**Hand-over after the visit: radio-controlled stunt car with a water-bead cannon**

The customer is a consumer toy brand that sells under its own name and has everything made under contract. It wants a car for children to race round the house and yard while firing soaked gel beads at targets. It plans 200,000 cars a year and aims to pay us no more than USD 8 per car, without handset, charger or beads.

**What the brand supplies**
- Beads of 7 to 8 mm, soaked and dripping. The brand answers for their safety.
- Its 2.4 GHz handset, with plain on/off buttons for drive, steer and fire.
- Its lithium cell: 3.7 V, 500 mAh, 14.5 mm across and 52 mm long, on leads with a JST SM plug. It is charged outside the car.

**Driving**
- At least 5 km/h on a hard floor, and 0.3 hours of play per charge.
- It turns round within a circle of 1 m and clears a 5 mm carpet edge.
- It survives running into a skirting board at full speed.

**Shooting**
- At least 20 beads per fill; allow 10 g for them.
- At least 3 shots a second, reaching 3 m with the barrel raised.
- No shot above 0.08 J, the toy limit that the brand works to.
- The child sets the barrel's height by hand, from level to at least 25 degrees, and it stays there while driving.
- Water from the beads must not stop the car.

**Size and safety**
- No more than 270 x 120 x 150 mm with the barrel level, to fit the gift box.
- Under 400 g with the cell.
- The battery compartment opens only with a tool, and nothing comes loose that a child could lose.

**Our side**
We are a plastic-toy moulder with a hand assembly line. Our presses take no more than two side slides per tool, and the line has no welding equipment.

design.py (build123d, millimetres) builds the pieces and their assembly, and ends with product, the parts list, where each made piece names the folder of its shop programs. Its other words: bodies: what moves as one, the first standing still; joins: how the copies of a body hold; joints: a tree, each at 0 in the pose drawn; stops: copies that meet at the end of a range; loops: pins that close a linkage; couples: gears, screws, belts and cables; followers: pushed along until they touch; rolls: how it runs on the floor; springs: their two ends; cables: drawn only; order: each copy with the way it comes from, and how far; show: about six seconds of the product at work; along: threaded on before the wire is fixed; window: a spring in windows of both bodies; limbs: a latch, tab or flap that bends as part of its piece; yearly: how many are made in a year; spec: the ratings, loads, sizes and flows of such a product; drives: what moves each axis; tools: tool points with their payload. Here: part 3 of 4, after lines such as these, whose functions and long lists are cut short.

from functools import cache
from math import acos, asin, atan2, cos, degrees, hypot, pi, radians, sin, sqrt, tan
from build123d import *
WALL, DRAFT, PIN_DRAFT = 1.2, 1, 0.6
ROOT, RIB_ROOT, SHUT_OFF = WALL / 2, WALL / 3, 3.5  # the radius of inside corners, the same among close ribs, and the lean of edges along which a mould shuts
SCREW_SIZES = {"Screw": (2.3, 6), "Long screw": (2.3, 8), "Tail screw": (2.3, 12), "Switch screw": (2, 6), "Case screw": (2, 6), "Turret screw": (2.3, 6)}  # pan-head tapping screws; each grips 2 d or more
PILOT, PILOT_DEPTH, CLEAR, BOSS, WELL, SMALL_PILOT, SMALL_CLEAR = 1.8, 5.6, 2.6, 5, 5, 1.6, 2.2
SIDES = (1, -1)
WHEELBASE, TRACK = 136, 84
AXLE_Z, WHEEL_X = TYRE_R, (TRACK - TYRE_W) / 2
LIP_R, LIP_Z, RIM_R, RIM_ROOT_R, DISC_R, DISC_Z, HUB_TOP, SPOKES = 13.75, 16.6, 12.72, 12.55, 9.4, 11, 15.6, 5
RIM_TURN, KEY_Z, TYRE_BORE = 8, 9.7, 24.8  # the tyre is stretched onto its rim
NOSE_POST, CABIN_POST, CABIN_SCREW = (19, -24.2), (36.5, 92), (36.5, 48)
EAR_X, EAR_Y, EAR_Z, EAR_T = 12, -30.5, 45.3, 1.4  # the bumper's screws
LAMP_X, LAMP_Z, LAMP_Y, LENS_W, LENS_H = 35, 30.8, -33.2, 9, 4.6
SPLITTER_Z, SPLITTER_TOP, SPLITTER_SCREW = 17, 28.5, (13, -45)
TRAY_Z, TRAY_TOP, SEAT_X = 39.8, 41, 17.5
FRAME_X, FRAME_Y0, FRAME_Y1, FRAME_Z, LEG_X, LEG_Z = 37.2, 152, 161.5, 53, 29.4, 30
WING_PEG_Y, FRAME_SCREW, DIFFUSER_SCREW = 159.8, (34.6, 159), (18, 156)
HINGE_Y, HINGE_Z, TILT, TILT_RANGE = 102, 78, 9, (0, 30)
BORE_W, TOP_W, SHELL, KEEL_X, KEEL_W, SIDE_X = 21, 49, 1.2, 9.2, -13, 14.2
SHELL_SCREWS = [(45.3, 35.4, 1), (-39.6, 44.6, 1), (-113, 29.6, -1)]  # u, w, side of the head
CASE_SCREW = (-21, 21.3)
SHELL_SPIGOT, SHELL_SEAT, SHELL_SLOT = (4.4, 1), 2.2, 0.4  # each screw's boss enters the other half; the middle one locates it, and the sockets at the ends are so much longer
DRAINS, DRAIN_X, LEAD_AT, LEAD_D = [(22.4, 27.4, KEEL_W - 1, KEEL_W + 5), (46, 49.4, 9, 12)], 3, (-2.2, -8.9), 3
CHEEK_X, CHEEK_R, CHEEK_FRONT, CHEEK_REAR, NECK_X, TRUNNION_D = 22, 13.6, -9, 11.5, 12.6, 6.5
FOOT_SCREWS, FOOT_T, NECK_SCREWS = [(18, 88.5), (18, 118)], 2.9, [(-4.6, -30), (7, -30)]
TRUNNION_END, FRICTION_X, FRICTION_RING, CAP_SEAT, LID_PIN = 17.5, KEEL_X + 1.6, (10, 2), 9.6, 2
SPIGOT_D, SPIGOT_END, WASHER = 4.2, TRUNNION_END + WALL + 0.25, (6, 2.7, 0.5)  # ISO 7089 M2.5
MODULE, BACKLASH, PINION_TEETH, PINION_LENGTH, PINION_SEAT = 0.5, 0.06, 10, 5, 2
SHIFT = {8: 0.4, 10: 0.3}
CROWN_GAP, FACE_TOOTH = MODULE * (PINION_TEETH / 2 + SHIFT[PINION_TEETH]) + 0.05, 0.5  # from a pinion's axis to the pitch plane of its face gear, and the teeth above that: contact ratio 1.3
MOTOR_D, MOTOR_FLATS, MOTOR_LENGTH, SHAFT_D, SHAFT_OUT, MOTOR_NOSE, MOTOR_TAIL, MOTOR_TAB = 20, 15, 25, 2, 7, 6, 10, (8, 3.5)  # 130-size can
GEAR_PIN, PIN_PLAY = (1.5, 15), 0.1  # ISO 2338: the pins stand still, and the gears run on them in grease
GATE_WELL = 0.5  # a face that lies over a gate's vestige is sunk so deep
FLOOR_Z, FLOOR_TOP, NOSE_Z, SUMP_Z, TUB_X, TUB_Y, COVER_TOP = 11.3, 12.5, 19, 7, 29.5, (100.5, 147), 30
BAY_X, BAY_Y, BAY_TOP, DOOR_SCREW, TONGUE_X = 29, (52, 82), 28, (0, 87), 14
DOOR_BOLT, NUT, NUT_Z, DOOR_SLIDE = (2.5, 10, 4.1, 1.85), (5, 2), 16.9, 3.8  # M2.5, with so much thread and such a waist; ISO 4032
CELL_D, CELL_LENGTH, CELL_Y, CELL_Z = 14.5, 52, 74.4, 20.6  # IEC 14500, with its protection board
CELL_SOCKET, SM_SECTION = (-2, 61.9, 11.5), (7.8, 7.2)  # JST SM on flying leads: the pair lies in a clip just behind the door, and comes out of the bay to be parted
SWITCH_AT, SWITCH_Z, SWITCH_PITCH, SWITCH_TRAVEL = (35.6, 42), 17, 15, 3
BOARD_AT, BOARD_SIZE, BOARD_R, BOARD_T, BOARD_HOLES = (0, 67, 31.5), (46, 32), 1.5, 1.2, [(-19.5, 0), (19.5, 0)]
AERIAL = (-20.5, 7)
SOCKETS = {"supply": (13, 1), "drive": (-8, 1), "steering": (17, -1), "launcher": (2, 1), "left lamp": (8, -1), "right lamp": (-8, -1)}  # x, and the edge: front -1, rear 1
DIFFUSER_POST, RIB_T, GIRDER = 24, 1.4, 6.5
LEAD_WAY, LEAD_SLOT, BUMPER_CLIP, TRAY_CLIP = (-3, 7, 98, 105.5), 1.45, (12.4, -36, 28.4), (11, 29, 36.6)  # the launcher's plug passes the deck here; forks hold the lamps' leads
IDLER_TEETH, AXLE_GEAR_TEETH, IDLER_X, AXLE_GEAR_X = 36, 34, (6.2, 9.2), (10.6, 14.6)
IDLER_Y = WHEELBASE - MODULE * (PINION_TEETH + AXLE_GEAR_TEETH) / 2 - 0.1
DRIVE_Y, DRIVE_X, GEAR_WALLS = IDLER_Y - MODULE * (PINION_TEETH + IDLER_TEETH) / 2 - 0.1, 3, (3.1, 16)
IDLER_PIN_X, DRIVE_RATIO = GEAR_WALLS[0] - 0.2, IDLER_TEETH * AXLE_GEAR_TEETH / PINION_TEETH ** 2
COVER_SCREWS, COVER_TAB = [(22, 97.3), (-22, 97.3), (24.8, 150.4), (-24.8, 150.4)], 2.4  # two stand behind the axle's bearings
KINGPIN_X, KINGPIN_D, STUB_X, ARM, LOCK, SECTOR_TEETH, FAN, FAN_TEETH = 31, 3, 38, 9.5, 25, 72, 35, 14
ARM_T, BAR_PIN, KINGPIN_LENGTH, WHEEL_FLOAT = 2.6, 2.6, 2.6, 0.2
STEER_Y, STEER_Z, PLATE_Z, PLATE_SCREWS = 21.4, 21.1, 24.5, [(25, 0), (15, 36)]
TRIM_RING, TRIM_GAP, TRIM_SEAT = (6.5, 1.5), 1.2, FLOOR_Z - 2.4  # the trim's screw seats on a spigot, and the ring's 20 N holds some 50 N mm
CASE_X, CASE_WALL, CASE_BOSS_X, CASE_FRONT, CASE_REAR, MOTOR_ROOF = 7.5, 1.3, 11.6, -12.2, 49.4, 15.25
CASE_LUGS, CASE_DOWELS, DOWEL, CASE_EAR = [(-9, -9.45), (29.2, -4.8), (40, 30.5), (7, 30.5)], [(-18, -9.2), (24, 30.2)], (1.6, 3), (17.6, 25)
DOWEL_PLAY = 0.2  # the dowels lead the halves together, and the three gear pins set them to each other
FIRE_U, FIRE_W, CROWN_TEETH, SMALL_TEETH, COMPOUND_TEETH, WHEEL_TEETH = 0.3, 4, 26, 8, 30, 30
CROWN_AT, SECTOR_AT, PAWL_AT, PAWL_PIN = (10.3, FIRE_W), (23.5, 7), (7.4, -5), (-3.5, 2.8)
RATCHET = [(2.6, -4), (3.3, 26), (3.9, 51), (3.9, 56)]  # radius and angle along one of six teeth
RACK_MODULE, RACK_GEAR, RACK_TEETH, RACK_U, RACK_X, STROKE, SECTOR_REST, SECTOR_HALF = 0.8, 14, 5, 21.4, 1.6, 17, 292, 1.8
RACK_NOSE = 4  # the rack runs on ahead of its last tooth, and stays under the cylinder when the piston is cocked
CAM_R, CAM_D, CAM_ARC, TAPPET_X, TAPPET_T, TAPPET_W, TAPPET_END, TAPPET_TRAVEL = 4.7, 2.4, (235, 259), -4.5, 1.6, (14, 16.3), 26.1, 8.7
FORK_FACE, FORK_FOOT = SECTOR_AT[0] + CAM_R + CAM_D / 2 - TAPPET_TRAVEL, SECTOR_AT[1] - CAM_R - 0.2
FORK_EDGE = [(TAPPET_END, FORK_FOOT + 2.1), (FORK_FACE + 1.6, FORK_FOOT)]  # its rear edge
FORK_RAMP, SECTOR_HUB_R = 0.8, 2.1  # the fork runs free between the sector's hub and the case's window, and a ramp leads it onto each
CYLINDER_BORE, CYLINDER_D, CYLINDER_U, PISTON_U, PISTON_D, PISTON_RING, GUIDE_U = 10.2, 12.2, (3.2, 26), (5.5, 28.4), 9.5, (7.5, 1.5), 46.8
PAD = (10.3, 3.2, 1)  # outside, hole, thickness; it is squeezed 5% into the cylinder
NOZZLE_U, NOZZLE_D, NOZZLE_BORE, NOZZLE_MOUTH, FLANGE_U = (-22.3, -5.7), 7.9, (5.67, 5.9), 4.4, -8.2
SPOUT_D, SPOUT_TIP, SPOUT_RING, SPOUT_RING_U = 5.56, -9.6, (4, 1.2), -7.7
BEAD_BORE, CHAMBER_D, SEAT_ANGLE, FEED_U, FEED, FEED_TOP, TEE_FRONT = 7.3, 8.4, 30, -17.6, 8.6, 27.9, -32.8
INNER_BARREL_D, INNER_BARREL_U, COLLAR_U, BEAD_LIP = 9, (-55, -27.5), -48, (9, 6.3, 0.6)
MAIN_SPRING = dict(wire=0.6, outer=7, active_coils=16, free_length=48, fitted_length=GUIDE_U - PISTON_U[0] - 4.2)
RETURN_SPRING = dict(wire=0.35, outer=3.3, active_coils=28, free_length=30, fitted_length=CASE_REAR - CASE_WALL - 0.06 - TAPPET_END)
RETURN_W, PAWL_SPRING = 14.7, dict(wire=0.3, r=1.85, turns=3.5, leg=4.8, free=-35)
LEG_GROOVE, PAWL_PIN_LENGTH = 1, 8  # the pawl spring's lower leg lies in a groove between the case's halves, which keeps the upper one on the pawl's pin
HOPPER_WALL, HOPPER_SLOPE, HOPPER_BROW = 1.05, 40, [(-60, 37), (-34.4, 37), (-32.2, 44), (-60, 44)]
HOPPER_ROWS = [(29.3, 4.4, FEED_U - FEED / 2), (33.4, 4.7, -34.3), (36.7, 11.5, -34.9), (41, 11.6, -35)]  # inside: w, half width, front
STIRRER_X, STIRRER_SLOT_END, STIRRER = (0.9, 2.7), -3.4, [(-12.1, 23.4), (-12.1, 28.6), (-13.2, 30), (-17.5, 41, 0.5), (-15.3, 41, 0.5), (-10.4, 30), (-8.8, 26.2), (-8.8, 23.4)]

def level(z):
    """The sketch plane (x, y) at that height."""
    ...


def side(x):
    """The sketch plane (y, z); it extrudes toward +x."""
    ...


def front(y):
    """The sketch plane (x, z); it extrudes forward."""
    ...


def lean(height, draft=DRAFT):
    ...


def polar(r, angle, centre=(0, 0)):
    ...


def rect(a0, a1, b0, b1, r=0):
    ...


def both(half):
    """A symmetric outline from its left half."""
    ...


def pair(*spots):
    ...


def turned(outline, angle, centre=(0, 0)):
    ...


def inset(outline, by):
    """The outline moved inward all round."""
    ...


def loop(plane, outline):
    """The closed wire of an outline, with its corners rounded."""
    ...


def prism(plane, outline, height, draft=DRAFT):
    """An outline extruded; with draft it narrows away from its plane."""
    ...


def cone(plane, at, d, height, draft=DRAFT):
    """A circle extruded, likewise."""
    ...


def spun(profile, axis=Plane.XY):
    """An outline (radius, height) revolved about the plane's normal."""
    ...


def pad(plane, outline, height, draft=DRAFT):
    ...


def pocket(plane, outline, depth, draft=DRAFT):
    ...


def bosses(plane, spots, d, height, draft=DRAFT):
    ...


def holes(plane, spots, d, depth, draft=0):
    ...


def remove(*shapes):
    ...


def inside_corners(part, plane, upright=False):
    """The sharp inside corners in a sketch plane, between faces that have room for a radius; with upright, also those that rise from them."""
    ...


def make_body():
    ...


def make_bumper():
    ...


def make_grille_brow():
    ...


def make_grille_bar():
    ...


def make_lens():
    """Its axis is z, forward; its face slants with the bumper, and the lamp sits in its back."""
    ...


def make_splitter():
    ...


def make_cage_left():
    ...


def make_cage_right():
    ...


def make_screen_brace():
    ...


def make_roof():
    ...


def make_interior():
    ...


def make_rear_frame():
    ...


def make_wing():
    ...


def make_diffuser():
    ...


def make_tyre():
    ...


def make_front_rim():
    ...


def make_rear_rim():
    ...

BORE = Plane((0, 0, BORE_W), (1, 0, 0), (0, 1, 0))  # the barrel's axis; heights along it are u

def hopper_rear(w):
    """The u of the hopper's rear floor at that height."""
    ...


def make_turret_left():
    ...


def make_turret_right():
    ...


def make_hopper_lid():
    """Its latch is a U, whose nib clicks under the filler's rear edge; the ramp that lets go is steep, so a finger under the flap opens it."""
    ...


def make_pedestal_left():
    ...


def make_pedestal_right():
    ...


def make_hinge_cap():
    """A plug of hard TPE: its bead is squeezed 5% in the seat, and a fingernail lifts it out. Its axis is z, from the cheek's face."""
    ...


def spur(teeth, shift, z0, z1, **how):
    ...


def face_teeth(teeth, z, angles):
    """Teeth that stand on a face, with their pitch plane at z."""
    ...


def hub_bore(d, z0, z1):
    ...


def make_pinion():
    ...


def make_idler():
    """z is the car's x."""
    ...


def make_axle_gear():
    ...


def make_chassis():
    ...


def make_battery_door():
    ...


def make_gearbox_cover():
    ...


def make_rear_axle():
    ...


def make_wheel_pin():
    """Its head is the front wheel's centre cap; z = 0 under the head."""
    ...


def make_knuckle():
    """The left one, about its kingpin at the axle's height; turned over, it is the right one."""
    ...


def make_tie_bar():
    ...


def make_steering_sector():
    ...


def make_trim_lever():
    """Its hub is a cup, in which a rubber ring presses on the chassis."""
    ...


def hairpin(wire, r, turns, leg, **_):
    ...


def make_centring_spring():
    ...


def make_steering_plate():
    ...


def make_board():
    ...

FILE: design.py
# ======== Launcher, in the turret's frame. In its gears z is the turret's x

def compound_place():
    """Where the compound gear meshes with both the crown gear's pinion and the sector gear's wheel; under load the pins' play opens both meshes."""
    a, b = (MODULE * (SMALL_TEETH + teeth) / 2 - 0.02 for teeth in (COMPOUND_TEETH, WHEEL_TEETH))
    du, dw = SECTOR_AT[0] - CROWN_AT[0], SECTOR_AT[1] - CROWN_AT[1]
    return polar(a, degrees(atan2(dw, du) - acos((a * a + du * du + dw * dw - b * b) / (2 * a * hypot(du, dw)))), CROWN_AT)


COMPOUND_AT, ROOM_X = compound_place(), CASE_X - CASE_WALL
GEAR_X, COMPOUND_GATE = ROOM_X - 0.15, 3  # the compound gear is gated so far from its axis


def case_forms(wall=0):
    """The case's outer forms on the left of its seam, or the rooms so far inside them."""
    outlines = [[(CASE_FRONT, 28.5), (CASE_REAR, 28.5), (CASE_REAR, 11.7), (33.95, 11.7), (33.95, 5), (20, -4), (12, -9), (0.3, -9), (0.3, -7.5), (-22, -7.5), (-22, -2.4), (-26.2, -2.4), (-26.2, MOTOR_ROOF), (CASE_FRONT, MOTOR_ROOF)]]
    plane, depth = side(-wall), CASE_X
    return [prism(plane, inset(outline, wall), depth, 0.6) for outline in outlines] + [cone(plane, at, 2 * (r - wall), depth, 0.6) for at, r in ((SECTOR_AT, 10.4), (COMPOUND_AT, 9.45))]


def case_ear():
    return rect(TEE_FRONT - 1.3, CASE_FRONT + 0.6, *CASE_EAR)


def case_openings(s):
    """Open at the seam: the rack's way, a drain, and on the left the stirrer's slot; each with its depth."""
    rack, drain = rect(SECTOR_AT[0] + 8, RACK_U + STROKE + 1.3, 11, 13.5), rect(COMPOUND_AT[0] + 1, COMPOUND_AT[0] + 4.5, -12, -8)
    return [(rack, RACK_X + 0.25), (drain, 1.5), *[(rect(CASE_FRONT - 1, STIRRER[-1][0] + TAPPET_TRAVEL + 0.2, BORE_W + 1, 30), STIRRER_X[1] + 0.2)] * (s > 0)]


def fork_window():
    return rect(SECTOR_AT[0] + 7.2, TAPPET_END + TAPPET_TRAVEL + 0.3, SECTOR_AT[1] - CAM_R - 0.5, 13.3)


def case_half(s):
    """Built on the left; the right one is mirrored."""
    rib = lambda u0, u1, w0, w1, x: prism(side(ROOM_X + 0.1), rect(u0, u1, w0, w1), x - ROOM_X - 0.1, 0.6)
    saddle = lambda u0, u1, d, w: Solid.make_cylinder(d / 2, u1 - u0, Plane((0, u0, w), z_dir=(0, 1, 0)))
    low, motor_end, lug, pins = TAPPET_W[1] + 0.1, FIRE_U - MOTOR_LENGTH, 1.4 if s > 0 else 6.4, [CROWN_AT, SECTOR_AT, COMPOUND_AT]
    with BuildPart() as half:
        add(case_forms())
        bosses(side(0), CASE_LUGS, 4.2, lug, 0.6)
        add([prism(side(0), rect(u - 2, u + 2, min(w, w + way), max(w, w + way)), lug, 0.6) for (u, w), way in zip(CASE_LUGS, (2.6, 3.4, -2.6, -2.6))])
        add([prism(side(0), rect(u - 1.9, u + 1.9, w - 2.1, w + 2.1, 0.6), min(lug, DOWEL[1] + 0.4), 0.6) for u, w in CASE_DOWELS])
        # An ear flanks the feed tee, stops it in front, and takes the turret's screw
        pad(side(ROOM_X), case_ear(), CASE_WALL, 0.6)
        add(rib(TEE_FRONT - 1.25, TEE_FRONT - 0.05, CASE_EAR[0] + 0.1, CASE_EAR[1] - 0.1, INNER_BARREL_D / 2 + 0.1))
        bosses(side(CASE_X), [CASE_SCREW], BOSS, CASE_BOSS_X - CASE_X)
        remove(*case_forms(CASE_WALL))
        for x in (ROOM_X, CASE_X):
            fillet(inside_corners(half.part, side(x)), RIB_ROOT)
        # The motor: a wall for its nose, a window for its flat, a saddle for its tail
        add(rib(FIRE_U + 0.1, FIRE_U + 1.4, -7, 12.4, 0))
        pocket(side(CASE_X), rect(motor_end - 0.1, FIRE_U + 0.1, FIRE_W - 8, FIRE_W + 8), -2, 0)
        remove(saddle(motor_end - 0.1, FIRE_U + 0.1, MOTOR_D + 0.2, FIRE_W), saddle(0, 2, MOTOR_NOSE + 0.1, FIRE_W), saddle(motor_end - 3, motor_end, MOTOR_TAIL + 0.1, FIRE_W))
        # Seats of cylinder and spring guide, and the piston's rails
        u0, u1 = CYLINDER_U
        add([rib(u0 - 1.3, u0 - 0.05, 26.3 if s < 0 else low - 1, 27.6, 0), *(rib(u, u + 1.2, low, 27.6, 0) for u in (u0 + 2, u1 - 3.5)), rib(GUIDE_U - 1.3, CASE_REAR - 1, 16.8, 27.6, 0)])
        add([rib(u1 + 0.05, GUIDE_U - 1, BORE_W + w, BORE_W + w + 1, PISTON_D / 2 + 0.25) for w in (0.75, -1.75)])
        remove(saddle(u0 - 0.05, u1 + 0.05, CYLINDER_D + 0.06, BORE_W), saddle(u0 - 2, u0, 9, BORE_W), saddle(CASE_FRONT - 1, CASE_FRONT + 2, NOZZLE_D + 0.3, BORE_W))
        remove(saddle(GUIDE_U - 2, GUIDE_U, MAIN_SPRING["outer"] + 0.3, BORE_W), prism(side(0), rect(GUIDE_U - 0.1, CASE_REAR - CASE_WALL + 0.03, BORE_W - 5.1, BORE_W + 5.1), 5.1, PIN_DRAFT))
        remove(*[prism(side(0), outline, depth, 0.6) for outline, depth in case_openings(s)])
        if s < 0:  # the tappet's rails and the window for its fork, the compound gear's boss, tight holes for the pins
            add([rib(CASE_FRONT + 1, SECTOR_AT[0] - 3.5, TAPPET_W[0] - 1.1, TAPPET_W[0] - 0.1, 5), rib(u1 + 0.05, GUIDE_U - 1, low + 0.05, low + 1.25, -TAPPET_X)])
            pocket(side(CASE_X), fork_window(), -TAPPET_X - 0.2 - CASE_X, 0.6)
            bosses(side(ROOM_X + 0.1), [COMPOUND_AT], 3.9, -ROOM_X - 1.5, 0.6)
            holes(side(CASE_X), pins, GEAR_PIN[0] - 0.02, -2)
            holes(side(CASE_X - 2), [COMPOUND_AT], GEAR_PIN[0] + 0.03, -8, -PIN_DRAFT)
            holes(side(CASE_X), [PAWL_AT], 2.15, -2)
            holes(side(0), CASE_DOWELS, DOWEL[0] + DOWEL_PLAY, DOWEL[1] + 0.4, PIN_DRAFT)
            holes(side(0), CASE_DOWELS, DOWEL[0] + DOWEL_PLAY + 0.5, 0.3, 45)
        else:  # a shelf keeps drips off the motor and the tappet to its wall; the dowels enter before the pins find their lead-ins
            add([rib(u, FIRE_U + 1.4, MOTOR_ROOF - 1.15, MOTOR_ROOF + 0.1, x) for u, x in ((CASE_FRONT + 1, 0), (CASE_FRONT + CASE_WALL + 0.02, TAPPET_X + 0.05))])
            add([spun([(0, 0.1), (DOWEL[0] / 2, 0.1), (DOWEL[0] / 2 - 0.03, 0.4 - DOWEL[1]), (DOWEL[0] / 2 - 0.3, -DOWEL[1]), (0, -DOWEL[1])], Plane.YZ).moved(Location((0, *at))) for at in CASE_DOWELS])
            for spots, d in ((pins, GEAR_PIN[0] + PIN_PLAY), ([PAWL_AT], 2.15)):
                holes(side(CASE_X), spots, d, -2)
                holes(side(ROOM_X), spots, d + 0.8, 0.4, 45)
            groove = [(COMPOUND_GATE + r, ROOM_X + x) for r, x in ((-1.3, 0), (1.3, 0), (1, GATE_WELL), (-1, GATE_WELL))]
            remove(spun(groove, Plane.YZ).moved(Location((0, *COMPOUND_AT))))  # the compound gear's gate runs in it
            holes(side(ROOM_X), [(FEED_U - 0.5, BORE_W + 0.4)], 3.6, GATE_WELL, 20)  # beside the feed tee's gate
        u, w = PAWL_AT[0] - 2.8, PAWL_AT[1] - PAWL_SPRING["r"] - PAWL_SPRING["wire"] / 2 + 0.1  # the seat of the pawl spring's leg, and one side of its groove
        add([rib(FIRE_U + 1, u, -8, w, 0), rib(u - WALL, u, w - 0.5, w + 1, LEG_GROOVE if s < 0 else 0)])
        holes(side(0), CASE_LUGS, SMALL_CLEAR if s > 0 else SMALL_PILOT, 5.5, PIN_DRAFT)
        holes(side(CASE_BOSS_X), [CASE_SCREW], PILOT, ROOM_X - CASE_BOSS_X)
        if s < 0:
            mirror(about=Plane.YZ, mode=Mode.REPLACE)
    return half.part


def make_case_left():
    return case_half(1)


def make_case_right():
    return case_half(-1)


def make_crown_gear():
    back, wall = -CROWN_GAP - 0.62, 0.03 - ROOM_X
    with BuildPart() as gear:
        bosses(level(back), [(0, 0)], MODULE * CROWN_TEETH + 1.8, -1.08, 0)
        face_teeth(CROWN_TEETH, -CROWN_GAP, [(k + 0.5) * 360 / CROWN_TEETH for k in range(CROWN_TEETH)])
        bosses(level(back), [(0, 0)], 5.45, 3.85 - back, 0.8)
        spur(SMALL_TEETH, SHIFT[SMALL_TEETH], 3.85, GEAR_X)
        pad(level(back - 1.08), [polar(r, 60 * k + angle) for k in range(6) for r, angle in RATCHET], wall - back + 1.08, 0)  # the ratchet bears on the case, so that the mesh can't open
        hub_bore(GEAR_PIN[0] + PIN_PLAY, wall, GEAR_X)
    return gear.part


def make_compound_gear():
    with BuildPart() as gear:
        spur(COMPOUND_TEETH, -SHIFT[SMALL_TEETH], 4.05, GEAR_X)
        spur(SMALL_TEETH, SHIFT[SMALL_TEETH], 1.55, 4.05)
        hub_bore(GEAR_PIN[0] + PIN_PLAY, 1.55, GEAR_X)
    return gear.part


def make_sector_gear():
    """Its first tooth lies on x, and it turns clockwise. The hub ends short of the tappet, whose fork straddles the pin."""
    face, hub, middle = SECTOR_HALF + 2, TAPPET_X + 0.15, sum(CAM_ARC) / 2
    with BuildPart() as gear:
        spur(WHEEL_TEETH, -SHIFT[SMALL_TEETH], SECTOR_HALF, face)
        spur(RACK_GEAR, 0, -SECTOR_HALF, SECTOR_HALF, module=RACK_MODULE, only=RACK_TEETH)
        remove(spun([(1.75, 4), (3.3, 4), (3.2, 0.4), (1.85, 0.4)]))
        bosses(level(face), [(0, 0)], 3.1, GEAR_X - face, 0.6)
        r = SECTOR_HUB_R - lean(SECTOR_HALF + hub + FORK_RAMP, PIN_DRAFT)
        add(spun([(0, -SECTOR_HALF), (SECTOR_HUB_R, -SECTOR_HALF), (r, hub + FORK_RAMP), (r - FORK_RAMP, hub), (0, hub)]))
        pad(level(-SECTOR_HALF), turned(rect(1, CAM_R, -0.9, 0.9), middle), SECTOR_HALF + hub, 0.6)
        with BuildSketch(level(-SECTOR_HALF)):
            SlotArc(Edge.make_three_point_arc(*(polar(CAM_R, angle) for angle in (CAM_ARC[0], middle, CAM_ARC[1]))), CAM_D)
        extrude(amount=GEAR_X - SECTOR_HALF, dir=(0, 0, -1), taper=PIN_DRAFT)
        hub_bore(GEAR_PIN[0] + PIN_PLAY, hub, GEAR_X)
    return gear.part


def make_pawl():
    with BuildPart() as pawl:
        pad(level(-GEAR_X), [(0.25, 7.9), (-1.2, 7.6), (-2.4, 4.4), (-4.5, 3.6, 0.8), (-4.6, 1.8, 0.8), (-1, -1.7, 1), (1.7, -1.2, 1), (1.4, 1.5), (0, 4.6)], 1.45, 0)
        bosses(level(1.45 - GEAR_X), [(0, 0)], 3.2, 2 * GEAR_X - 1.45, 0.5)
        bosses(level(1.45 - GEAR_X), [PAWL_PIN], 1.7, PAWL_PIN_LENGTH, 0.5)
        bosses(level(-CASE_X + 0.1), [(0, 0)], 2, 2 * CASE_X - 0.2, 0)
    return pawl.part


def make_pawl_spring():
    return hairpin(**PAWL_SPRING)


def make_piston():
    (u0, u1), r, groove = PISTON_U, PISTON_D / 2, PISTON_RING[0] / 2  # the ring is squeezed 10 to 21%, and drags 0.5 to 1.3 N
    line, pitch = SECTOR_AT[1] + RACK_MODULE * RACK_GEAR / 2, pi * RACK_MODULE
    rack = [p for k in range(RACK_TEETH) for u in [RACK_U - k * pitch] for p in ((u + 0.92, line + 1), (u + 0.32, line - 0.65), (u - 0.32, line - 0.65), (u - 0.92, line + 1))]
    tip, back, web = rack[-1][0] - RACK_NOSE, BORE_W - CYLINDER_D / 2 - 0.05, CYLINDER_U[1] + 0.2  # the rack's back slides under the cylinder
    with BuildPart() as piston:
        add(spun([(0, u0), (r - 0.3, u0), (r, u0 + 0.3), (r, u0 + 1.1), (groove, u0 + 1.1), (groove, u0 + 3.1), (r, u0 + 3.1), (r, u1), (0, u1)], BORE))
        pad(side(-RACK_X), [(u1, BORE_W - 4), (u1, line + 1, 1), *rack, (tip, line + 1), (tip, back, 0.5), (web, back), (web, BORE_W - 4)], 2 * RACK_X, 0)
        pad(side(-GEAR_X), rect(web, u1, BORE_W - 0.6, BORE_W + 0.6), 2 * GEAR_X, 0)
        remove(spun([(0, u0 + 1.5), (2.3, u0 + 1.5), (2.4, u0 + 4.2), (3.62, u0 + 4.2), (3.92, u1), (0, u1)], BORE))
    return piston.part

def make_cylinder():
    """Its axis is z, the turret's u. The nozzle slides on its spout, over a ring that is squeezed 22 to 29%."""
    (u0, u1), r, spout, groove = CYLINDER_U, CYLINDER_BORE / 2, SPOUT_D / 2, SPOUT_RING[0] / 2
    g0, g1 = SPOUT_RING_U - 0.85, SPOUT_RING_U + 0.85
    with BuildPart() as cylinder:
        add(spun([(1.15, u0 + 1.3), (1, SPOUT_TIP), (spout - 0.3, SPOUT_TIP), (spout, SPOUT_TIP + 0.3), (spout, g0), (groove, g0), (groove, g1), (spout, g1), (spout, u0),
                  (CYLINDER_D / 2 - 0.22, u0), (CYLINDER_D / 2, u1), (r + 0.3, u1), (r, u1 - 0.5), (r - 0.19, u0 + 1.3)]))
    return cylinder.part


def ring(outer, hole, thickness):
    with BuildPart() as washer:
        with BuildSketch():
            Circle(outer / 2)
            Circle(hole / 2, mode=Mode.SUBTRACT)
        extrude(amount=thickness)
    return washer.part


def make_piston_pad():
    return ring(*PAD)


def make_bead_lip():
    return ring(*BEAD_LIP)


def seat(r):
    """The point at that radius on the cone where nozzle and feed tee meet."""
    return r, NOZZLE_U[0] + (r - BEAD_BORE / 2) / tan(radians(SEAT_ANGLE))


def make_nozzle():
    """A slot across its mouth lets the cylinder draw air past the bead."""
    (u0, u1), r, mouth, (deep, inner) = NOZZLE_U, NOZZLE_D / 2, NOZZLE_MOUTH / 2, (d / 2 for d in NOZZLE_BORE)
    floor = SPOUT_TIP - TAPPET_TRAVEL - 0.4
    with BuildPart() as nozzle:
        add(spun([(0, u0), seat(BEAD_BORE / 2), seat(r - 0.14), (r, FLANGE_U - 0.7), (5.6, FLANGE_U - 0.7), (5.6, FLANGE_U + 0.7), (r, FLANGE_U + 0.7), (r, u1), (0, u1)], BORE))
        pad(side(STIRRER_X[0]), STIRRER, STIRRER_X[1] - STIRRER_X[0], 0)
        remove(spun([(0, u0), (mouth, u0), (mouth + 0.05, floor), (deep, floor), (inner, u1 - 0.4), (inner + 0.3, u1), (0, u1)], BORE))
        pocket(front(u0), rect(-3, 3, BORE_W - 0.6, BORE_W + 0.6), -0.8)
    return nozzle.part


def behind_fork(ahead=0):
    """The room behind the fork, under the spring's pad, with its front moved so far ahead."""
    top, rear = RETURN_W - 1.5, TAPPET_END + 1
    return [(u - ahead, w) for u, w in [(TAPPET_END, top), *FORK_EDGE]] + [(rear, FORK_FOOT), (rear, top)]


def make_tappet():
    (u, w), (low, top), nose_u = SECTOR_AT, TAPPET_W, CASE_FRONT + CASE_WALL + 0.5  # clear of the case, so that the nozzle seats
    face, slot = FORK_FACE, GEAR_PIN[0] / 2 + 0.13
    fork = [*FORK_EDGE, (face, FORK_FOOT), (face, w - slot, 0.3), (u + slot, w - slot, 0.8), (u + slot, w + slot, 0.8), (face, w + slot, 0.3), (face, low)]
    with BuildPart() as tappet:
        pad(side(TAPPET_X), [(nose_u, low), (nose_u, 26), (NOZZLE_U[1], 26), (NOZZLE_U[1], top, 1), (TAPPET_END, top), *fork], -TAPPET_T, 0)
        remove(Solid.make_loft([loop(side(TAPPET_X - FORK_RAMP), behind_fork()), loop(side(TAPPET_X), behind_fork(FORK_RAMP))], ruled=True))
        pad(side(TAPPET_X), rect(TAPPET_END - 1.5, TAPPET_END, RETURN_W - 1.5, RETURN_W + 0.8), 1.3, 0)
        bosses(front(TAPPET_END), [(TAPPET_X, RETURN_W)], 2.35, -TAPPET_TRAVEL - 3, PIN_DRAFT)
        pocket(side(TAPPET_X), rect(FLANGE_U - 0.75, FLANGE_U + 0.75, BORE_W - 3.6, BORE_W + 3.6), -TAPPET_T, 0)
    return tappet.part


def make_spring_guide():
    end = CASE_REAR - CASE_WALL - 0.05
    with BuildPart() as guide:
        add(spun([(0, GUIDE_U - 18), (2, GUIDE_U - 18), (2.55, GUIDE_U - 17.2), (2.75, GUIDE_U), (5, GUIDE_U), (5, end), (1.6, end), (1.3, GUIDE_U - 16), (0, GUIDE_U - 16)]))
    return guide.part


def coil(wire, outer, fitted_length, **_):
    return ring(outer, outer - 2 * wire, fitted_length)


def make_main_spring():
    return coil(**MAIN_SPRING)


def make_return_spring():
    return coil(**RETURN_SPRING)


def feed_hole(grown=0):
    return inset(rect(-FEED / 2, FEED / 2, FEED_U - FEED / 2, FEED_U + FEED / 2, 3.4), -grown)


def chamber():
    """The feed tee's room behind the nozzle's seat, as (radius, u)."""
    return [(BEAD_BORE / 2, INNER_BARREL_U[1] + BEAD_LIP[2]), seat(BEAD_BORE / 2 + 0.04), seat(CHAMBER_D / 2), (CHAMBER_D / 2 + 0.1, CASE_FRONT - 0.05)]


def make_feed_tee():
    """Its throat is a little wider than the hopper's spout, and catches what drips from it."""
    u0, u1, r, lip = TEE_FRONT, CASE_FRONT - 0.05, INNER_BARREL_D / 2 + 0.02, chamber()[0][1]
    with BuildPart() as tee:
        add(spun([(0, u0), (5.7, u0), (5.7, lip + 1), (5.4, lip + 1.8), (5.4, u1), (0, u1)], BORE))
        pad(level(BORE_W), rect(0.2 - ROOM_X, ROOM_X - 0.2, FEED_U - FEED / 2 - 1.6, u1, 3.4), FEED_TOP - BORE_W, 0.6)
        remove(spun([(0, u0), (r + 0.3, u0), (r + 0.07, u0 + 0.5), (r, lip), *chamber(), (0, u1)], BORE))
        pocket(level(FEED_TOP), feed_hole(0.12), BORE_W + 0.8 - FEED_TOP)
    return tee.part


def make_inner_barrel():
    with BuildPart() as barrel:
        with BuildSketch(level(INNER_BARREL_U[0])):
            Circle(INNER_BARREL_D / 2)
            Circle(BEAD_BORE / 2, mode=Mode.SUBTRACT)
        extrude(amount=INNER_BARREL_U[1] - INNER_BARREL_U[0])
    return barrel.part


def hopper_form(wall=0):
    """The funnel's room, or a form so far outside it. Its sloping walls move down as well as out."""
    drop = 0.65 * wall
    section = lambda w, x, u0: loop(level(w), inset(rect(-x, x, u0, hopper_rear(w + drop), 3.4), -wall))
    spout = loop(level(FEED_TOP + 0.05), feed_hole(wall - 0.03))
    return Solid.make_loft([spout, *(section(w - drop, x, u0) for w, x, u0 in HOPPER_ROWS[:-1]), section(*HOPPER_ROWS[-1])], ruled=True)


def stirrer_slot(grown=0):
    return inset(rect(STIRRER_X[0] - 0.25, STIRRER_X[1] + 0.25, FEED_U, STIRRER_SLOT_END), -grown)


def make_hopper():
    with BuildPart() as hopper:
        add(hopper_form(HOPPER_WALL))
        remove(hopper_form())
        pocket(level(FEED_TOP), stirrer_slot(), HOPPER_ROWS[-1][0] - FEED_TOP, -0.6)
        pocket(side(-15), HOPPER_BROW, 30, 0)  # the turret's brow closes its front
    return hopper.part


# ======== Bought parts

def tapping_screw(d, length):
    r, head = d / 2, 0.95 * d
    with BuildPart() as screw:
        add(spun([(0, -length), (0.1 * d, -length), (r, 0.8 * d - length), (r, 0), (head, 0), (head, 0.48 * d), (0.63 * d, 0.83 * d), (0, 0.83 * d)]))
        remove(*[prism(level(0.84 * d), turned(rect(-0.5 * d, 0.5 * d, -0.11 * d, 0.11 * d), a), -0.45 * d, 0) for a in (0, 90)])
    return screw.part


def make_screw():
    return tapping_screw(*SCREW_SIZES["Screw"])


def make_long_screw():
    return tapping_screw(*SCREW_SIZES["Long screw"])


def make_tail_screw():
    return tapping_screw(*SCREW_SIZES["Tail screw"])


def make_switch_screw():
    return tapping_screw(*SCREW_SIZES["Switch screw"])


def make_case_screw():
    return tapping_screw(*SCREW_SIZES["Case screw"])


def make_turret_screw():
    return tapping_screw(*SCREW_SIZES["Turret screw"])


def make_door_screw():
    """Captive: its thread is wound once through the door, which then rides on the waist."""
    d, length, thread, waist = DOOR_BOLT
    r, end = d / 2, thread - length
    with BuildPart() as screw:
        add(spun([(0, -length), (r - 0.3, -length), (r, 0.3 - length), (r, end), (waist / 2, end), (waist / 2, 0), (d, 0), (d, 1.2), (0.6 * d, 2), (0, 2)]))
        remove(*[prism(level(2), turned(rect(-0.5 * d, 0.5 * d, -0.11 * d, 0.11 * d), a), -0.45 * d, 0) for a in (0, 90)])
    return screw.part


def hexagon(flats):
    return [polar(flats / sqrt(3), 60 * k) for k in range(6)]


def make_door_nut():
    with BuildPart() as nut:
        pad(level(0), hexagon(NUT[0]), NUT[1], 0)
        holes(level(0), [(0, 0)], DOOR_BOLT[0], NUT[1])
    return nut.part


def make_washer():
    return ring(*WASHER)


def make_gear_pin():
    d, length = GEAR_PIN
    with BuildPart() as pin:
        Cylinder(d / 2, length, align=(Align.CENTER, Align.CENTER, Align.MIN))
        chamfer(pin.edges().filter_by(GeomType.CIRCLE), d / 10)
    return pin.part


def o_ring(bore, cord):
    with BuildPart() as ring:
        Torus((bore + cord) / 2, cord / 2)
    return ring.part


def make_piston_ring():
    return o_ring(*PISTON_RING)


def make_spout_ring():
    return o_ring(*SPOUT_RING)


def make_trim_ring():
    return o_ring(*TRIM_RING)


def make_friction_ring():
    return o_ring(*FRICTION_RING)


def make_motor():
    """Can and end bell; the shaft leaves along z from the face at z = 0."""
    with BuildPart() as motor:
        add(cone(level(0), (0, 0), MOTOR_D, -MOTOR_LENGTH, 0) & prism(level(0), rect(-11, 11, -MOTOR_FLATS / 2, MOTOR_FLATS / 2), -MOTOR_LENGTH, 0))
        bosses(level(0), [(0, 0)], MOTOR_NOSE, 1.6, 0)
        bosses(level(-MOTOR_LENGTH), [(0, 0)], MOTOR_TAIL, -2, 0)
        add([prism(level(-MOTOR_LENGTH), rect(MOTOR_TAB[0] - 0.2, MOTOR_TAB[0] + 0.2, s * MOTOR_TAB[1] - 0.7, s * MOTOR_TAB[1] + 0.7), -1.8, 0) for s in SIDES])
        holes(level(1.6), [(0, 0)], SHAFT_D + 0.06, -MOTOR_LENGTH - 1.7)
        holes(level(-3), [(0, 0)], 12.6, -17)
    return motor.part


def make_rotor():
    with BuildPart() as rotor:
        bosses(level(SHAFT_OUT), [(0, 0)], SHAFT_D, -SHAFT_OUT - MOTOR_LENGTH, 0)
        bosses(level(-3.1), [(0, 0)], 12, -16.8, 0)
    return rotor.part


def make_cell():
    with BuildPart() as cell:
        Cylinder(CELL_D / 2, CELL_LENGTH)
        fillet(cell.edges().filter_by(GeomType.CIRCLE), 1)
    return cell.part


def make_lamp():
    with BuildPart() as lamp:
        add(spun([(0, 0), (1.9, 0), (1.9, 1), (1.5, 1), (1.5, 5.16, 1.4), (0, 5.16)]))
        add([prism(level(0), rect(x - 0.25, x + 0.25, -0.25, 0.25), -4, 0) for x in (1.25, -1.25)])
    return lamp.part


def make_switch():
    """Its flange lies on z = 0, and its knob points down."""
    with BuildPart() as switch:
        pad(level(0), rect(-2.8, 2.8, -9.8, 9.8, 1), 0.5, 0)
        pad(level(0), rect(-2.8, 2.8, -5, 5), 5, 0)
        add([prism(level(5), rect(-0.7, 0.7, y - 0.2, y + 0.2), 2.5, 0) for y in (-3, 0, 3)])
        pocket(level(1), rect(-2.05, 2.05, -2.5 - SWITCH_TRAVEL / 2, 2.5 + SWITCH_TRAVEL / 2), 2.1, 0)
        pocket(level(0), rect(-1.55, 1.55, -1.6 - SWITCH_TRAVEL / 2, 1.6 + SWITCH_TRAVEL / 2), 1, 0)
        holes(level(0), [(0, s * SWITCH_PITCH / 2) for s in SIDES], SMALL_CLEAR, 0.5)
    return switch.part


def make_switch_knob():
    with BuildPart() as knob:
        pad(level(1.05), rect(-2, 2, -2.5, 2.5), 2, 0)
        pad(level(1.05), rect(-1.5, 1.5, -1.5, 1.5), FLOOR_Z - 1.8 - SWITCH_Z - 1.05, 0)
    return knob.part


def make_socket():
    """JST PH, two poles, side entry: it stands on z = 0, and its keyed mouth at y = 0 looks along +y."""
    with BuildPart() as socket:
        pad(level(0), rect(-2.95, 2.95, -7.6, 0), 4.8, 0)
        pocket(front(0), both([(2.4, 0.6), (2.4, 4.1), (0.9, 4.1), (0.9, 4.8)]), 4.6, 0)
    return socket.part


def make_plug():
    with BuildPart() as plug:
        pad(front(0), both([(2.42, 0.62), (2.42, 4.08), (0.85, 4.08), (0.85, 4.7)]), 4.5, 0)
        pad(front(0), rect(-2.9, 2.9, 0.4, 4.6), -2.2, 0)
    return plug.part


def make_supply_socket():
    """JST XH, two poles, side entry; it lies like the PH socket."""
    with BuildPart() as socket:
        pad(level(0), rect(-3.7, 3.7, -11.5, 0), 6.1, 0)
        pocket(front(0), both([(2.9, 0.8), (2.9, 5), (1.1, 5), (1.1, 6.1)]), 6, 0)
    return socket.part


def make_supply_plug():
    with BuildPart() as plug:
        pad(front(0), both([(2.92, 0.82), (2.92, 4.98), (1.05, 4.98), (1.05, 6)]), 5.9, 0)
        pad(front(0), rect(-3.65, 3.65, 0.5, 5.3), -2.2, 0)
    return plug.part


def make_cell_socket():
    """JST SM, two poles, on wires: its keyed mouth at y = 0 looks along +y."""
    with BuildPart() as socket:
        pad(level(0), rect(-SM_SECTION[0] / 2, SM_SECTION[0] / 2, -15, 0), SM_SECTION[1], 0)
        pocket(front(0), both([(2.8, 0.8), (2.8, 5), (1.1, 5), (1.1, 6.2)]), 7, 0)
    return socket.part


def make_cell_plug():
    with BuildPart() as plug:
        pad(front(0), both([(2.82, 0.82), (2.82, 4.98), (1.05, 4.98), (1.05, 6.1)]), 6.9, 0)
        pad(front(0), both([(3.2, 0.4), (3.2, 5.2), (1.5, 5.2), (1.5, SM_SECTION[1])]), -8, 0)
    return plug.part


# ======== Places

LEVEL = Location((0, HINGE_Y, HINGE_Z))
TURRET = LEVEL * Rot(-TILT, 0, 0)


def across(x, y, z, s=1, turn=0):
    """A place whose z runs to the car's left (or right), and whose x runs back."""
    return Location(Plane((x, y, z), (0, 1, 0), (s, 0, 0))) * Rot(0, 0, turn)


def backward(x, y, z, s=1):
    """A place whose z runs back (or forward)."""
    return Location(Plane((x, y, z), (1, 0, 0), (0, s, 0)))


def from_above(spots, z):
    return [Location((x, y, z)) for x, y in spots]


def from_below(spots, z):
    return [Location((x, y, z), (180, 0, 0)) for x, y in spots]


def meshing(turn, teeth, at, mate_teeth, mate_at):
    """The turn of a gear that meshes with one that is turned so."""
    way = degrees(atan2(mate_at[1] - at[1], mate_at[0] - at[0]))
    return way + 180 + 180 / mate_teeth - (turn - way) * teeth / mate_teeth


IDLER_TURN = meshing(0, AXLE_GEAR_TEETH, (WHEELBASE, 0), PINION_TEETH, (IDLER_Y, 0))
DRIVE_TURN = meshing(IDLER_TURN, IDLER_TEETH, (IDLER_Y, 0), PINION_TEETH, (DRIVE_Y, 0))
COMPOUND_TURN = meshing(SECTOR_REST, WHEEL_TEETH, SECTOR_AT, SMALL_TEETH, COMPOUND_AT)
CROWN_TURN = meshing(COMPOUND_TURN, COMPOUND_TEETH, COMPOUND_AT, SMALL_TEETH, CROWN_AT)
DRIVE_MOTOR = across(DRIVE_X, DRIVE_Y, AXLE_Z, turn=180)
STEERING_MOTOR = backward(0, STEER_Y, STEER_Z, -1)
FIRE_MOTOR = TURRET * backward(0, FIRE_U, FIRE_W) * Rot(0, 0, 90)
MOTORS = [DRIVE_MOTOR, STEERING_MOTOR, FIRE_MOTOR]
PINION_TURNS = [DRIVE_TURN - 180, -90, 90 - CROWN_TURN * CROWN_TEETH / PINION_TEETH]
GEAR_PINS = [*(TURRET * across(-GEAR_PIN[1] / 2, *at) for at in (CROWN_AT, COMPOUND_AT, SECTOR_AT)), across(IDLER_PIN_X, IDLER_Y, AXLE_Z)]
LAMPS = [Location(Plane((s * LAMP_X, LAMP_Y, LAMP_Z), (s, 0, 0), (0, -1, 0))) for s in SIDES]
PORTS = {name: Location((BOARD_AT[0] + x, BOARD_AT[1] + edge * BOARD_SIZE[1] / 2, BOARD_AT[2] + BOARD_T), (0, 0, 90 - 90 * edge)) for name, (x, edge) in SOCKETS.items()}
SUPPLY_PORT, CELL_PORT, SMALL_PORTS = PORTS["supply"], Location(CELL_SOCKET, (0, 0, 90)), [name for name in PORTS if name != "supply"]
# Each group of screws: what it fastens, and its places
SCREWS = {
    "hood": from_above(pair(PLATE_SCREWS[1]), PLATE_Z + WALL), "splitter": from_below(pair(SPLITTER_SCREW), NOSE_Z),
    "bumper": [backward(x, EAR_Y + EAR_T, EAR_Z) for x in (EAR_X, -EAR_X)], "interior": from_below(pair(CABIN_SCREW), TRAY_Z),
    "nose": from_below(pair(NOSE_POST), TRAY_TOP - WALL), "frame": from_below(pair(FRAME_SCREW), LEG_Z - WALL),
    "neck": [LEVEL * across(-WALL, *at, -1) for at in NECK_SCREWS], "hinge": [LEVEL * across(s * (SPIGOT_END + WASHER[2]), 0, 0, s) for s in SIDES],
    "trim": from_below([(0, 0)], TRIM_SEAT - WASHER[2]), "board": from_above([(BOARD_AT[0] + x, BOARD_AT[1] + y) for x, y in BOARD_HOLES], BOARD_AT[2] + BOARD_T)}
LONG_SCREWS = {"cabin": from_below(pair(CABIN_POST), TRAY_Z - WALL), "foot": from_above(pair(*FOOT_SCREWS), TRAY_TOP + FOOT_T), "kingpins": from_above(pair(PLATE_SCREWS[0]), PLATE_Z + 2 * WALL),
               "cover": from_above(COVER_SCREWS, AXLE_Z + COVER_TAB)}
TAIL_SCREWS = {"tail": from_below(pair(DIFFUSER_SCREW), DIFFUSER_POST - WALL)}
SWITCH_SCREWS = {"switch": from_above([(SWITCH_AT[0], SWITCH_AT[1] + s * SWITCH_PITCH / 2) for s in SIDES], SWITCH_Z + 0.5)}
CASE_SCREWS = {"lugs": [TURRET * across(1.4, *at) for at in CASE_LUGS]}
TURRET_SCREWS = {"case": [TURRET * across(s * (CASE_BOSS_X + SHELL), *CASE_SCREW, s) for s in SIDES], "shell": [TURRET * across(s * SHELL_SEAT, u, w, s) for u, w, s in SHELL_SCREWS]}
WASHERS = [*(LEVEL * across(s * SPIGOT_END, 0, 0, s) for s in SIDES), *from_below([(0, 0)], TRIM_SEAT)]
CENTRING_COIL, PAWL_COIL = Location((0, 0, FLOOR_TOP + 0.1)), TURRET * across(-0.7, *PAWL_AT, turn=-90)

if __name__ == "__main__":
    tyre, front_rim, rear_rim, wheel_pin, knuckle = make_tyre(), make_front_rim(), make_rear_rim(), make_wheel_pin(), make_knuckle()
    motor, rotor, pinion, gear_pin, socket, plug = make_motor(), make_rotor(), make_pinion(), make_gear_pin(), make_socket(), make_plug()
    lens, lamp, cap, friction_ring, washer = make_lens(), make_lamp(), make_hinge_cap(), make_friction_ring(), make_washer()
    screw, long_screw, tail_screw, switch_screw, case_screw, turret_screw = make_screw(), make_long_screw(), make_tail_screw(), make_switch_screw(), make_case_screw(), make_turret_screw()
    assembly = Compound(children=[
        Location() * make_chassis(),  # Chassis-1
        Location() * make_battery_door(),  # Battery door-1
        Location() * make_gearbox_cover(),  # Gearbox cover-1
        Location() * make_steering_plate(),  # Steering plate-1
        Location() * make_body(),  # Body-1
        Location() * make_bumper(),  # Bumper-1
        Location() * make_splitter(),  # Splitter-1
        Location() * make_grille_brow(),  # Grille brow-1
        Location() * make_grille_bar(),  # Grille bar-1
        *[place * lens for place in LAMPS],  # Lens
        *[place * Pos(0, 0, -3.6) * Rot(0, 0, 90) * lamp for place in LAMPS],  # Lamp
        Location() * make_cage_left(),  # Cage left-1
        Location() * make_cage_right(),  # Cage right-1
        Location() * make_screen_brace(),  # Screen brace-1
        Location() * make_roof(),  # Roof-1
        Location() * make_interior(),  # Interior-1
        Location() * make_rear_frame(),  # Rear frame-1
        Location() * make_wing(),  # Wing-1
        Location() * make_diffuser(),  # Diffuser-1
        *[across(s * WHEEL_X, y, AXLE_Z, s, RIM_TURN) * tyre for y in (0, WHEELBASE) for s in SIDES],  # Tyre
        *[across(s * WHEEL_X, 0, AXLE_Z, s, RIM_TURN) * front_rim for s in SIDES],  # Front rim
        *[across(s * WHEEL_X, WHEELBASE, AXLE_Z, s, RIM_TURN) * rear_rim for s in SIDES],  # Rear rim
        *[across(s * (WHEEL_X + HUB_TOP + WHEEL_FLOAT), 0, AXLE_Z, s) * wheel_pin for s in SIDES],  # Wheel pin
        across(0, WHEELBASE, AXLE_Z) * make_rear_axle(),  # Rear axle-1
        across(0, WHEELBASE, AXLE_Z) * make_axle_gear(),  # Axle gear-1
        across(0, IDLER_Y, AXLE_Z, turn=IDLER_TURN) * make_idler(),  # Idler-1
        DRIVE_MOTOR * motor,  # Drive motor-1
        DRIVE_MOTOR * rotor,  # Drive rotor-1
        STEERING_MOTOR * motor,  # Steering motor-1
        STEERING_MOTOR * rotor,  # Steering rotor-1
        FIRE_MOTOR * motor,  # Launcher motor-1
        FIRE_MOTOR * rotor,  # Launcher rotor-1
        *[place * Location((0, 0, PINION_SEAT), turn) * pinion for place, turn in zip(MOTORS, PINION_TURNS)],  # Pinion
        *[Location((s * KINGPIN_X, 0, AXLE_Z), (0, 90 - 90 * s, 0)) * knuckle for s in SIDES],  # Knuckle
        Location() * make_tie_bar(),  # Tie bar-1
        Location() * make_steering_sector(),  # Steering sector-1
        Location() * make_trim_lever(),  # Trim lever-1
        Location((0, 0, FLOOR_Z - TRIM_GAP / 2)) * make_trim_ring(),  # Trim ring-1
        CENTRING_COIL * make_centring_spring(),  # Centring spring-1
        Location(BOARD_AT) * make_board(),  # Board-1
        *[PORTS[name] * socket for name in SMALL_PORTS],  # Socket
        *[PORTS[name] * plug for name in SMALL_PORTS],  # Plug
        SUPPLY_PORT * make_supply_socket(),  # Supply socket-1
        SUPPLY_PORT * make_supply_plug(),  # Supply plug-1
        CELL_PORT * make_cell_socket(),  # Cell socket-1
        CELL_PORT * make_cell_plug(),  # Cell plug-1
        across(0, CELL_Y, CELL_Z) * make_cell(),  # Cell-1
        Location((*SWITCH_AT, SWITCH_Z)) * make_switch(),  # Switch-1
        Location((SWITCH_AT[0], SWITCH_AT[1] - SWITCH_TRAVEL / 2, SWITCH_Z)) * make_switch_knob(),  # Switch knob-1
        LEVEL * make_pedestal_left(),  # Pedestal left-1
        LEVEL * make_pedestal_right(),  # Pedestal right-1
        *[LEVEL * across(s * CHEEK_X, 0, 0, s) * cap for s in SIDES],  # Hinge cap
        *[LEVEL * across(s * (KEEL_X + FRICTION_X) / 2, 0, 0, s) * friction_ring for s in SIDES],  # Friction ring
        *[place * washer for place in WASHERS],  # Washer
        TURRET * make_turret_left(),  # Turret left-1
        TURRET * make_turret_right(),  # Turret right-1
        TURRET * make_hopper_lid(),  # Hopper lid-1
        TURRET * make_hopper(),  # Hopper-1
        TURRET * make_feed_tee(),  # Feed tee-1
        TURRET * backward(0, INNER_BARREL_U[1], BORE_W) * make_bead_lip(),  # Bead lip-1
        TURRET * Location(BORE) * make_inner_barrel(),  # Inner barrel-1
        TURRET * make_case_left(),  # Case left-1
        TURRET * make_case_right(),  # Case right-1
        TURRET * across(0, *CROWN_AT, turn=CROWN_TURN) * make_crown_gear(),  # Crown gear-1
        TURRET * across(0, *COMPOUND_AT, turn=COMPOUND_TURN) * make_compound_gear(),  # Compound gear-1
        TURRET * across(0, *SECTOR_AT, turn=SECTOR_REST) * make_sector_gear(),  # Sector gear-1
        *[place * gear_pin for place in GEAR_PINS],  # Gear pin
        TURRET * across(0, *PAWL_AT) * make_pawl(),  # Pawl-1
        PAWL_COIL * make_pawl_spring(),  # Pawl spring-1
        TURRET * Location(BORE) * make_cylinder(),  # Cylinder-1
        TURRET * backward(0, PISTON_U[0] - 1, BORE_W) * make_piston_pad(),  # Piston pad-1
        TURRET * make_piston(),  # Piston-1
        TURRET * backward(0, PISTON_U[0] + 2.1, BORE_W) * make_piston_ring(),  # Piston ring-1
        TURRET * backward(0, GUIDE_U, BORE_W, -1) * make_main_spring(),  # Main spring-1
        TURRET * Location(BORE) * make_spring_guide(),  # Spring guide-1
        TURRET * backward(0, SPOUT_RING_U, BORE_W) * make_spout_ring(),  # Spout ring-1
        TURRET * make_nozzle(),  # Nozzle-1
        TURRET * make_tappet(),  # Tappet-1
        TURRET * backward(TAPPET_X, TAPPET_END, RETURN_W) * make_return_spring(),  # Return spring-1
        *[place * screw for places in SCREWS.values() for place in places],  # Screw
        *[place * long_screw for places in LONG_SCREWS.values() for place in places],  # Long screw
        *[place * tail_screw for place in TAIL_SCREWS["tail"]],  # Tail screw
        *[place * switch_screw for place in SWITCH_SCREWS["switch"]],  # Switch screw
        *[place * case_screw for place in CASE_SCREWS["lugs"]],  # Case screw
        *[place * turret_screw for places in TURRET_SCREWS.values() for place in places],  # Turret screw
        Location((*DOOR_SCREW, FLOOR_Z - WALL), (180, 0, 0)) * make_door_screw(),  # Door screw-1
        Location((*DOOR_SCREW, NUT_Z)) * make_door_nut(),  # Door nut-1
    ])


# ======== The product

def point(place, *local):
    return [round(v, 3) for v in (place * Pos(*local)).position]


def way(place, *local):
    return [round(a - b, 5) for a, b in zip((place * Pos(*local)).position, place.position)]


def copies(piece, count):
    return [f"{piece}-{k + 1}" for k in range(count)]


def fastenings():
    """For each group of screws, its copies with their places."""
    groups = {}
    for piece, table in zip(SCREW_SIZES, (SCREWS, LONG_SCREWS, TAIL_SCREWS, SWITCH_SCREWS, CASE_SCREWS, TURRET_SCREWS)):
        names = iter(copies(piece, sum(map(len, table.values()))))
        groups.update({group: [(next(names), place) for place in places] for group, places in table.items()})
    return groups


FASTENINGS = fastenings()
UP, DOWN, LEFT, RIGHT, AHEAD, BEHIND = [0, 0, 1], [0, 0, -1], [1, 0, 0], [-1, 0, 0], [0, -1, 0], [0, 1, 0]
MUZZLE_WAY, BREECH_WAY = way(TURRET, 0, -1, 0), way(TURRET, 0, 1, 0)


def screws(*groups):
    return [name for group in groups for name, _ in FASTENINGS[group]]


def put(names, origin=None, travel=30):
    return {"put": [names] if isinstance(names, str) else names, **({"from": origin, "travel": travel} if origin else {})}


def screw_in(*groups):
    return [put(name, way(place, 0, 0, 1), 35) for group in groups for name, place in FASTENINGS[group]]


def plug_in(*ports):
    return [put(f"Plug-{SMALL_PORTS.index(port) + 1}", way(PORTS[port], 0, 1, 0), 6) for port in ports]


def group(name, *steps):
    return {"group": name, "steps": list(steps)}


def motor_group(name, k):
    return group(f"{name.lower()} motor", put([f"{name} motor-1", f"{name} rotor-1"]), put(f"Pinion-{k + 1}", way(MOTORS[k], 0, 0, 1), 10))


def hinge(name, on, at, axis, **more):
    return {"name": name, "type": "hinge", "on": on, "moves": name, "at": list(at), "axis": axis, **more}


def slide(name, on, at, axis, **more):
    return {**hinge(name, on, at, axis, **more), "type": "slide"}


def wire(colour, d, *stations):
    """A station is a point on the frame, or (body, point); the first and last have their direction."""
    return {"d": d, "finish": f"{colour} plastic", "through": [list(s) if isinstance(s[0], str) else ["frame", list(s)] for s in stations]}


def plugged(port, k, sense=1):
    return "frame", point(PORTS[port], k, 2.2, 2.5), way(PORTS[port], 0, sense, 0)


def tab(motor, k):
    return point(MOTORS[motor], MOTOR_TAB[0], k * MOTOR_TAB[1], -MOTOR_LENGTH - 1.2)


def in_turret(*local):
    return "turret", point(TURRET, *local)

def harness():
    wires, z = [], BOARD_AT[2] + BOARD_T + 2.5
    for k, colour in zip(SIDES, ("red", "black")):
        low = k < 0
        wires += [
            wire(colour, 1, plugged("steering", k), (17 - k, 45.5, z - 0.8), (17.4 - k, 43.2, 31), (16.6 - 1.6 * k, 45.8, 23.6 + 3.5 * k), ("frame", tab(1, k), RIGHT)),
            wire(colour, 1, plugged("drive", k), (-8.4 + k, 90, z - 0.6), (-12.5 + k / 2, 95.5 + k, 32.2), (-18 + k / 2, 99 + k, 31.8), (-22.4 + k, 102.4 + k, 31.8), (-24.6 + 1.2 * k, 104.6, 28.4), *[(-25.8, 105.2, 20)] * low, ("frame", tab(0, k), [0.7 * low, 0, -1])),
            # The launcher's pair hangs in a drip loop under the deck, and bows in the left cheek for the tilt
            wire(colour, 1, plugged("launcher", k), (2 + k, 88, z - 0.8), (3 + k, 89.8, 31), (4 + k, 90, 26), (5 + k, 93.2, 22.6), (5 + k, 96.6, 26), (4.5 + k, 98.4, 33), (4 + k, 101.8, 39), (4 + k, 103.2, 48), (4 + k, 103.2, 57),
                 (8.4, 103 + 0.6 * k, 60), (10.4, 103.2 + 0.6 * k, 63), (11, 103.2 + 0.6 * k, 66.4), (15.6, 103.4 + 0.6 * k, 67.6), (16.8, 101, 68.8 + 0.6 * k), in_turret(13.4, LEAD_AT[0], LEAD_AT[1] + 0.55 * k),
                 in_turret(KEEL_X - SHELL / 2, LEAD_AT[0], LEAD_AT[1] + 0.55 * k), in_turret(5.2, -5.5, -9.2 + 0.55 * k), in_turret(4.6 + 0.6 * k, -11, -9.8), in_turret(4.2 + 0.9 * k, -18, -10), in_turret(0.6 + 3.4 * k, -23.6, -9),
                 ("turret", tab(2, -k), way(TURRET, 0, 0, 1)))]
        for s, port in zip(SIDES, ("left lamp", "right lamp")):  # its slack lies behind the tray's fork; from there to the bumper's fork it runs well inboard of the tyre
            (x0, y0, z0), (x1, y1, z1), h = TRAY_CLIP, BUMPER_CLIP, 0.36 * k
            slack = [(s * x, y, z + 1 + h) for x, y in ((9, 44), (14, 40.5), (23, 41), (27, 37), (23, 33.4), (15, 34))]
            wires.append(wire(colour, 0.7, plugged(port, k), *slack, ("frame", [s * x0 + h, y0, z0], AHEAD), (s * 11, 5, 34.5 + h), (s * 9.5, -20, 31 + h), (s * 8.8, -32, z1 + h), ("frame", [s * x1, y1, z1 + h], [s, 0, 0]),
                              (s * 21, -34.4, 29 + h), (s * 27.5, -28, 30.4 + h), (s * 31.5, -22.8, LAMP_Z + 2 * h), ("frame", point(LAMPS[s < 0], 0, s * k * 1.25, -7.4), AHEAD)))
        x, y, _ = CELL_SOCKET
        wires.append(wire(colour, 1.2, ("frame", [-21.5 - k, CELL_Y - CELL_D / 2 + 0.2, CELL_Z], AHEAD), (-21.8 - k, 63.6, 19.6), (-19 - k / 2, y - k, 16), ("frame", point(CELL_PORT, -1.25 * k, 8, 2.9), LEFT)))
    # The car's lead is folded over the clip's end, long enough to draw the pair out of the bay
    y = BAY_Y[0] + 6.8
    cell_lead = lambda k: [("frame", point(CELL_PORT, 1.25 * k, -15, 2.9), LEFT), (22, y + 1.8 + k, 14.4), *((x, y - 0.6 + k, z) for x, z in ((26.4, 17.2), (22.6, 20.4), (14, 20.4), (10.4, 23.6), (14, 26.6), (21, 25.4), (25.4, 28.6)))]
    pole = lambda n: ("frame", [SWITCH_AT[0], SWITCH_AT[1] + 3 * n, SWITCH_Z + 7.2], DOWN)
    return wires + [
        wire("red", 1.2, *cell_lead(-1), (27.4, 54, 31.8), (32, 45, 32), (35.3, 39.6, 30), pole(-1)),
        wire("red", 1.2, plugged("supply", -1), (12.2, 90, 33.4), (15.4, 94.2, 30.2), (22, 94.2, 29.6), (27.8, 88, 30), (32.5, 76, 31), (35, 54, 31.6), (35.6, 44, 30.6), pole(0)),
        wire("black", 1.2, *cell_lead(1), (26.6, 63.5, 33.4), (27.6, 76, 33.2), (26.2, 86, 31.8), (22, 92, 31.4), (16.8, 92.6, 31.6), (14.2, 89.4, 33.6), plugged("supply", 1, -1)),
        wire("white", 0.7, ("frame", [BOARD_AT[0] + AERIAL[0], BOARD_AT[1] + AERIAL[1], z - 2.5], UP), (-23, 73.6, 36), (-28, 70, 37), (-30, 60, 37), (-30, 50, 37))]


BLUE, BLACK, SILVER, WHITE = "#2f74e0 plastic", "#232427 plastic", "silver paint", "#eeece4 plastic"
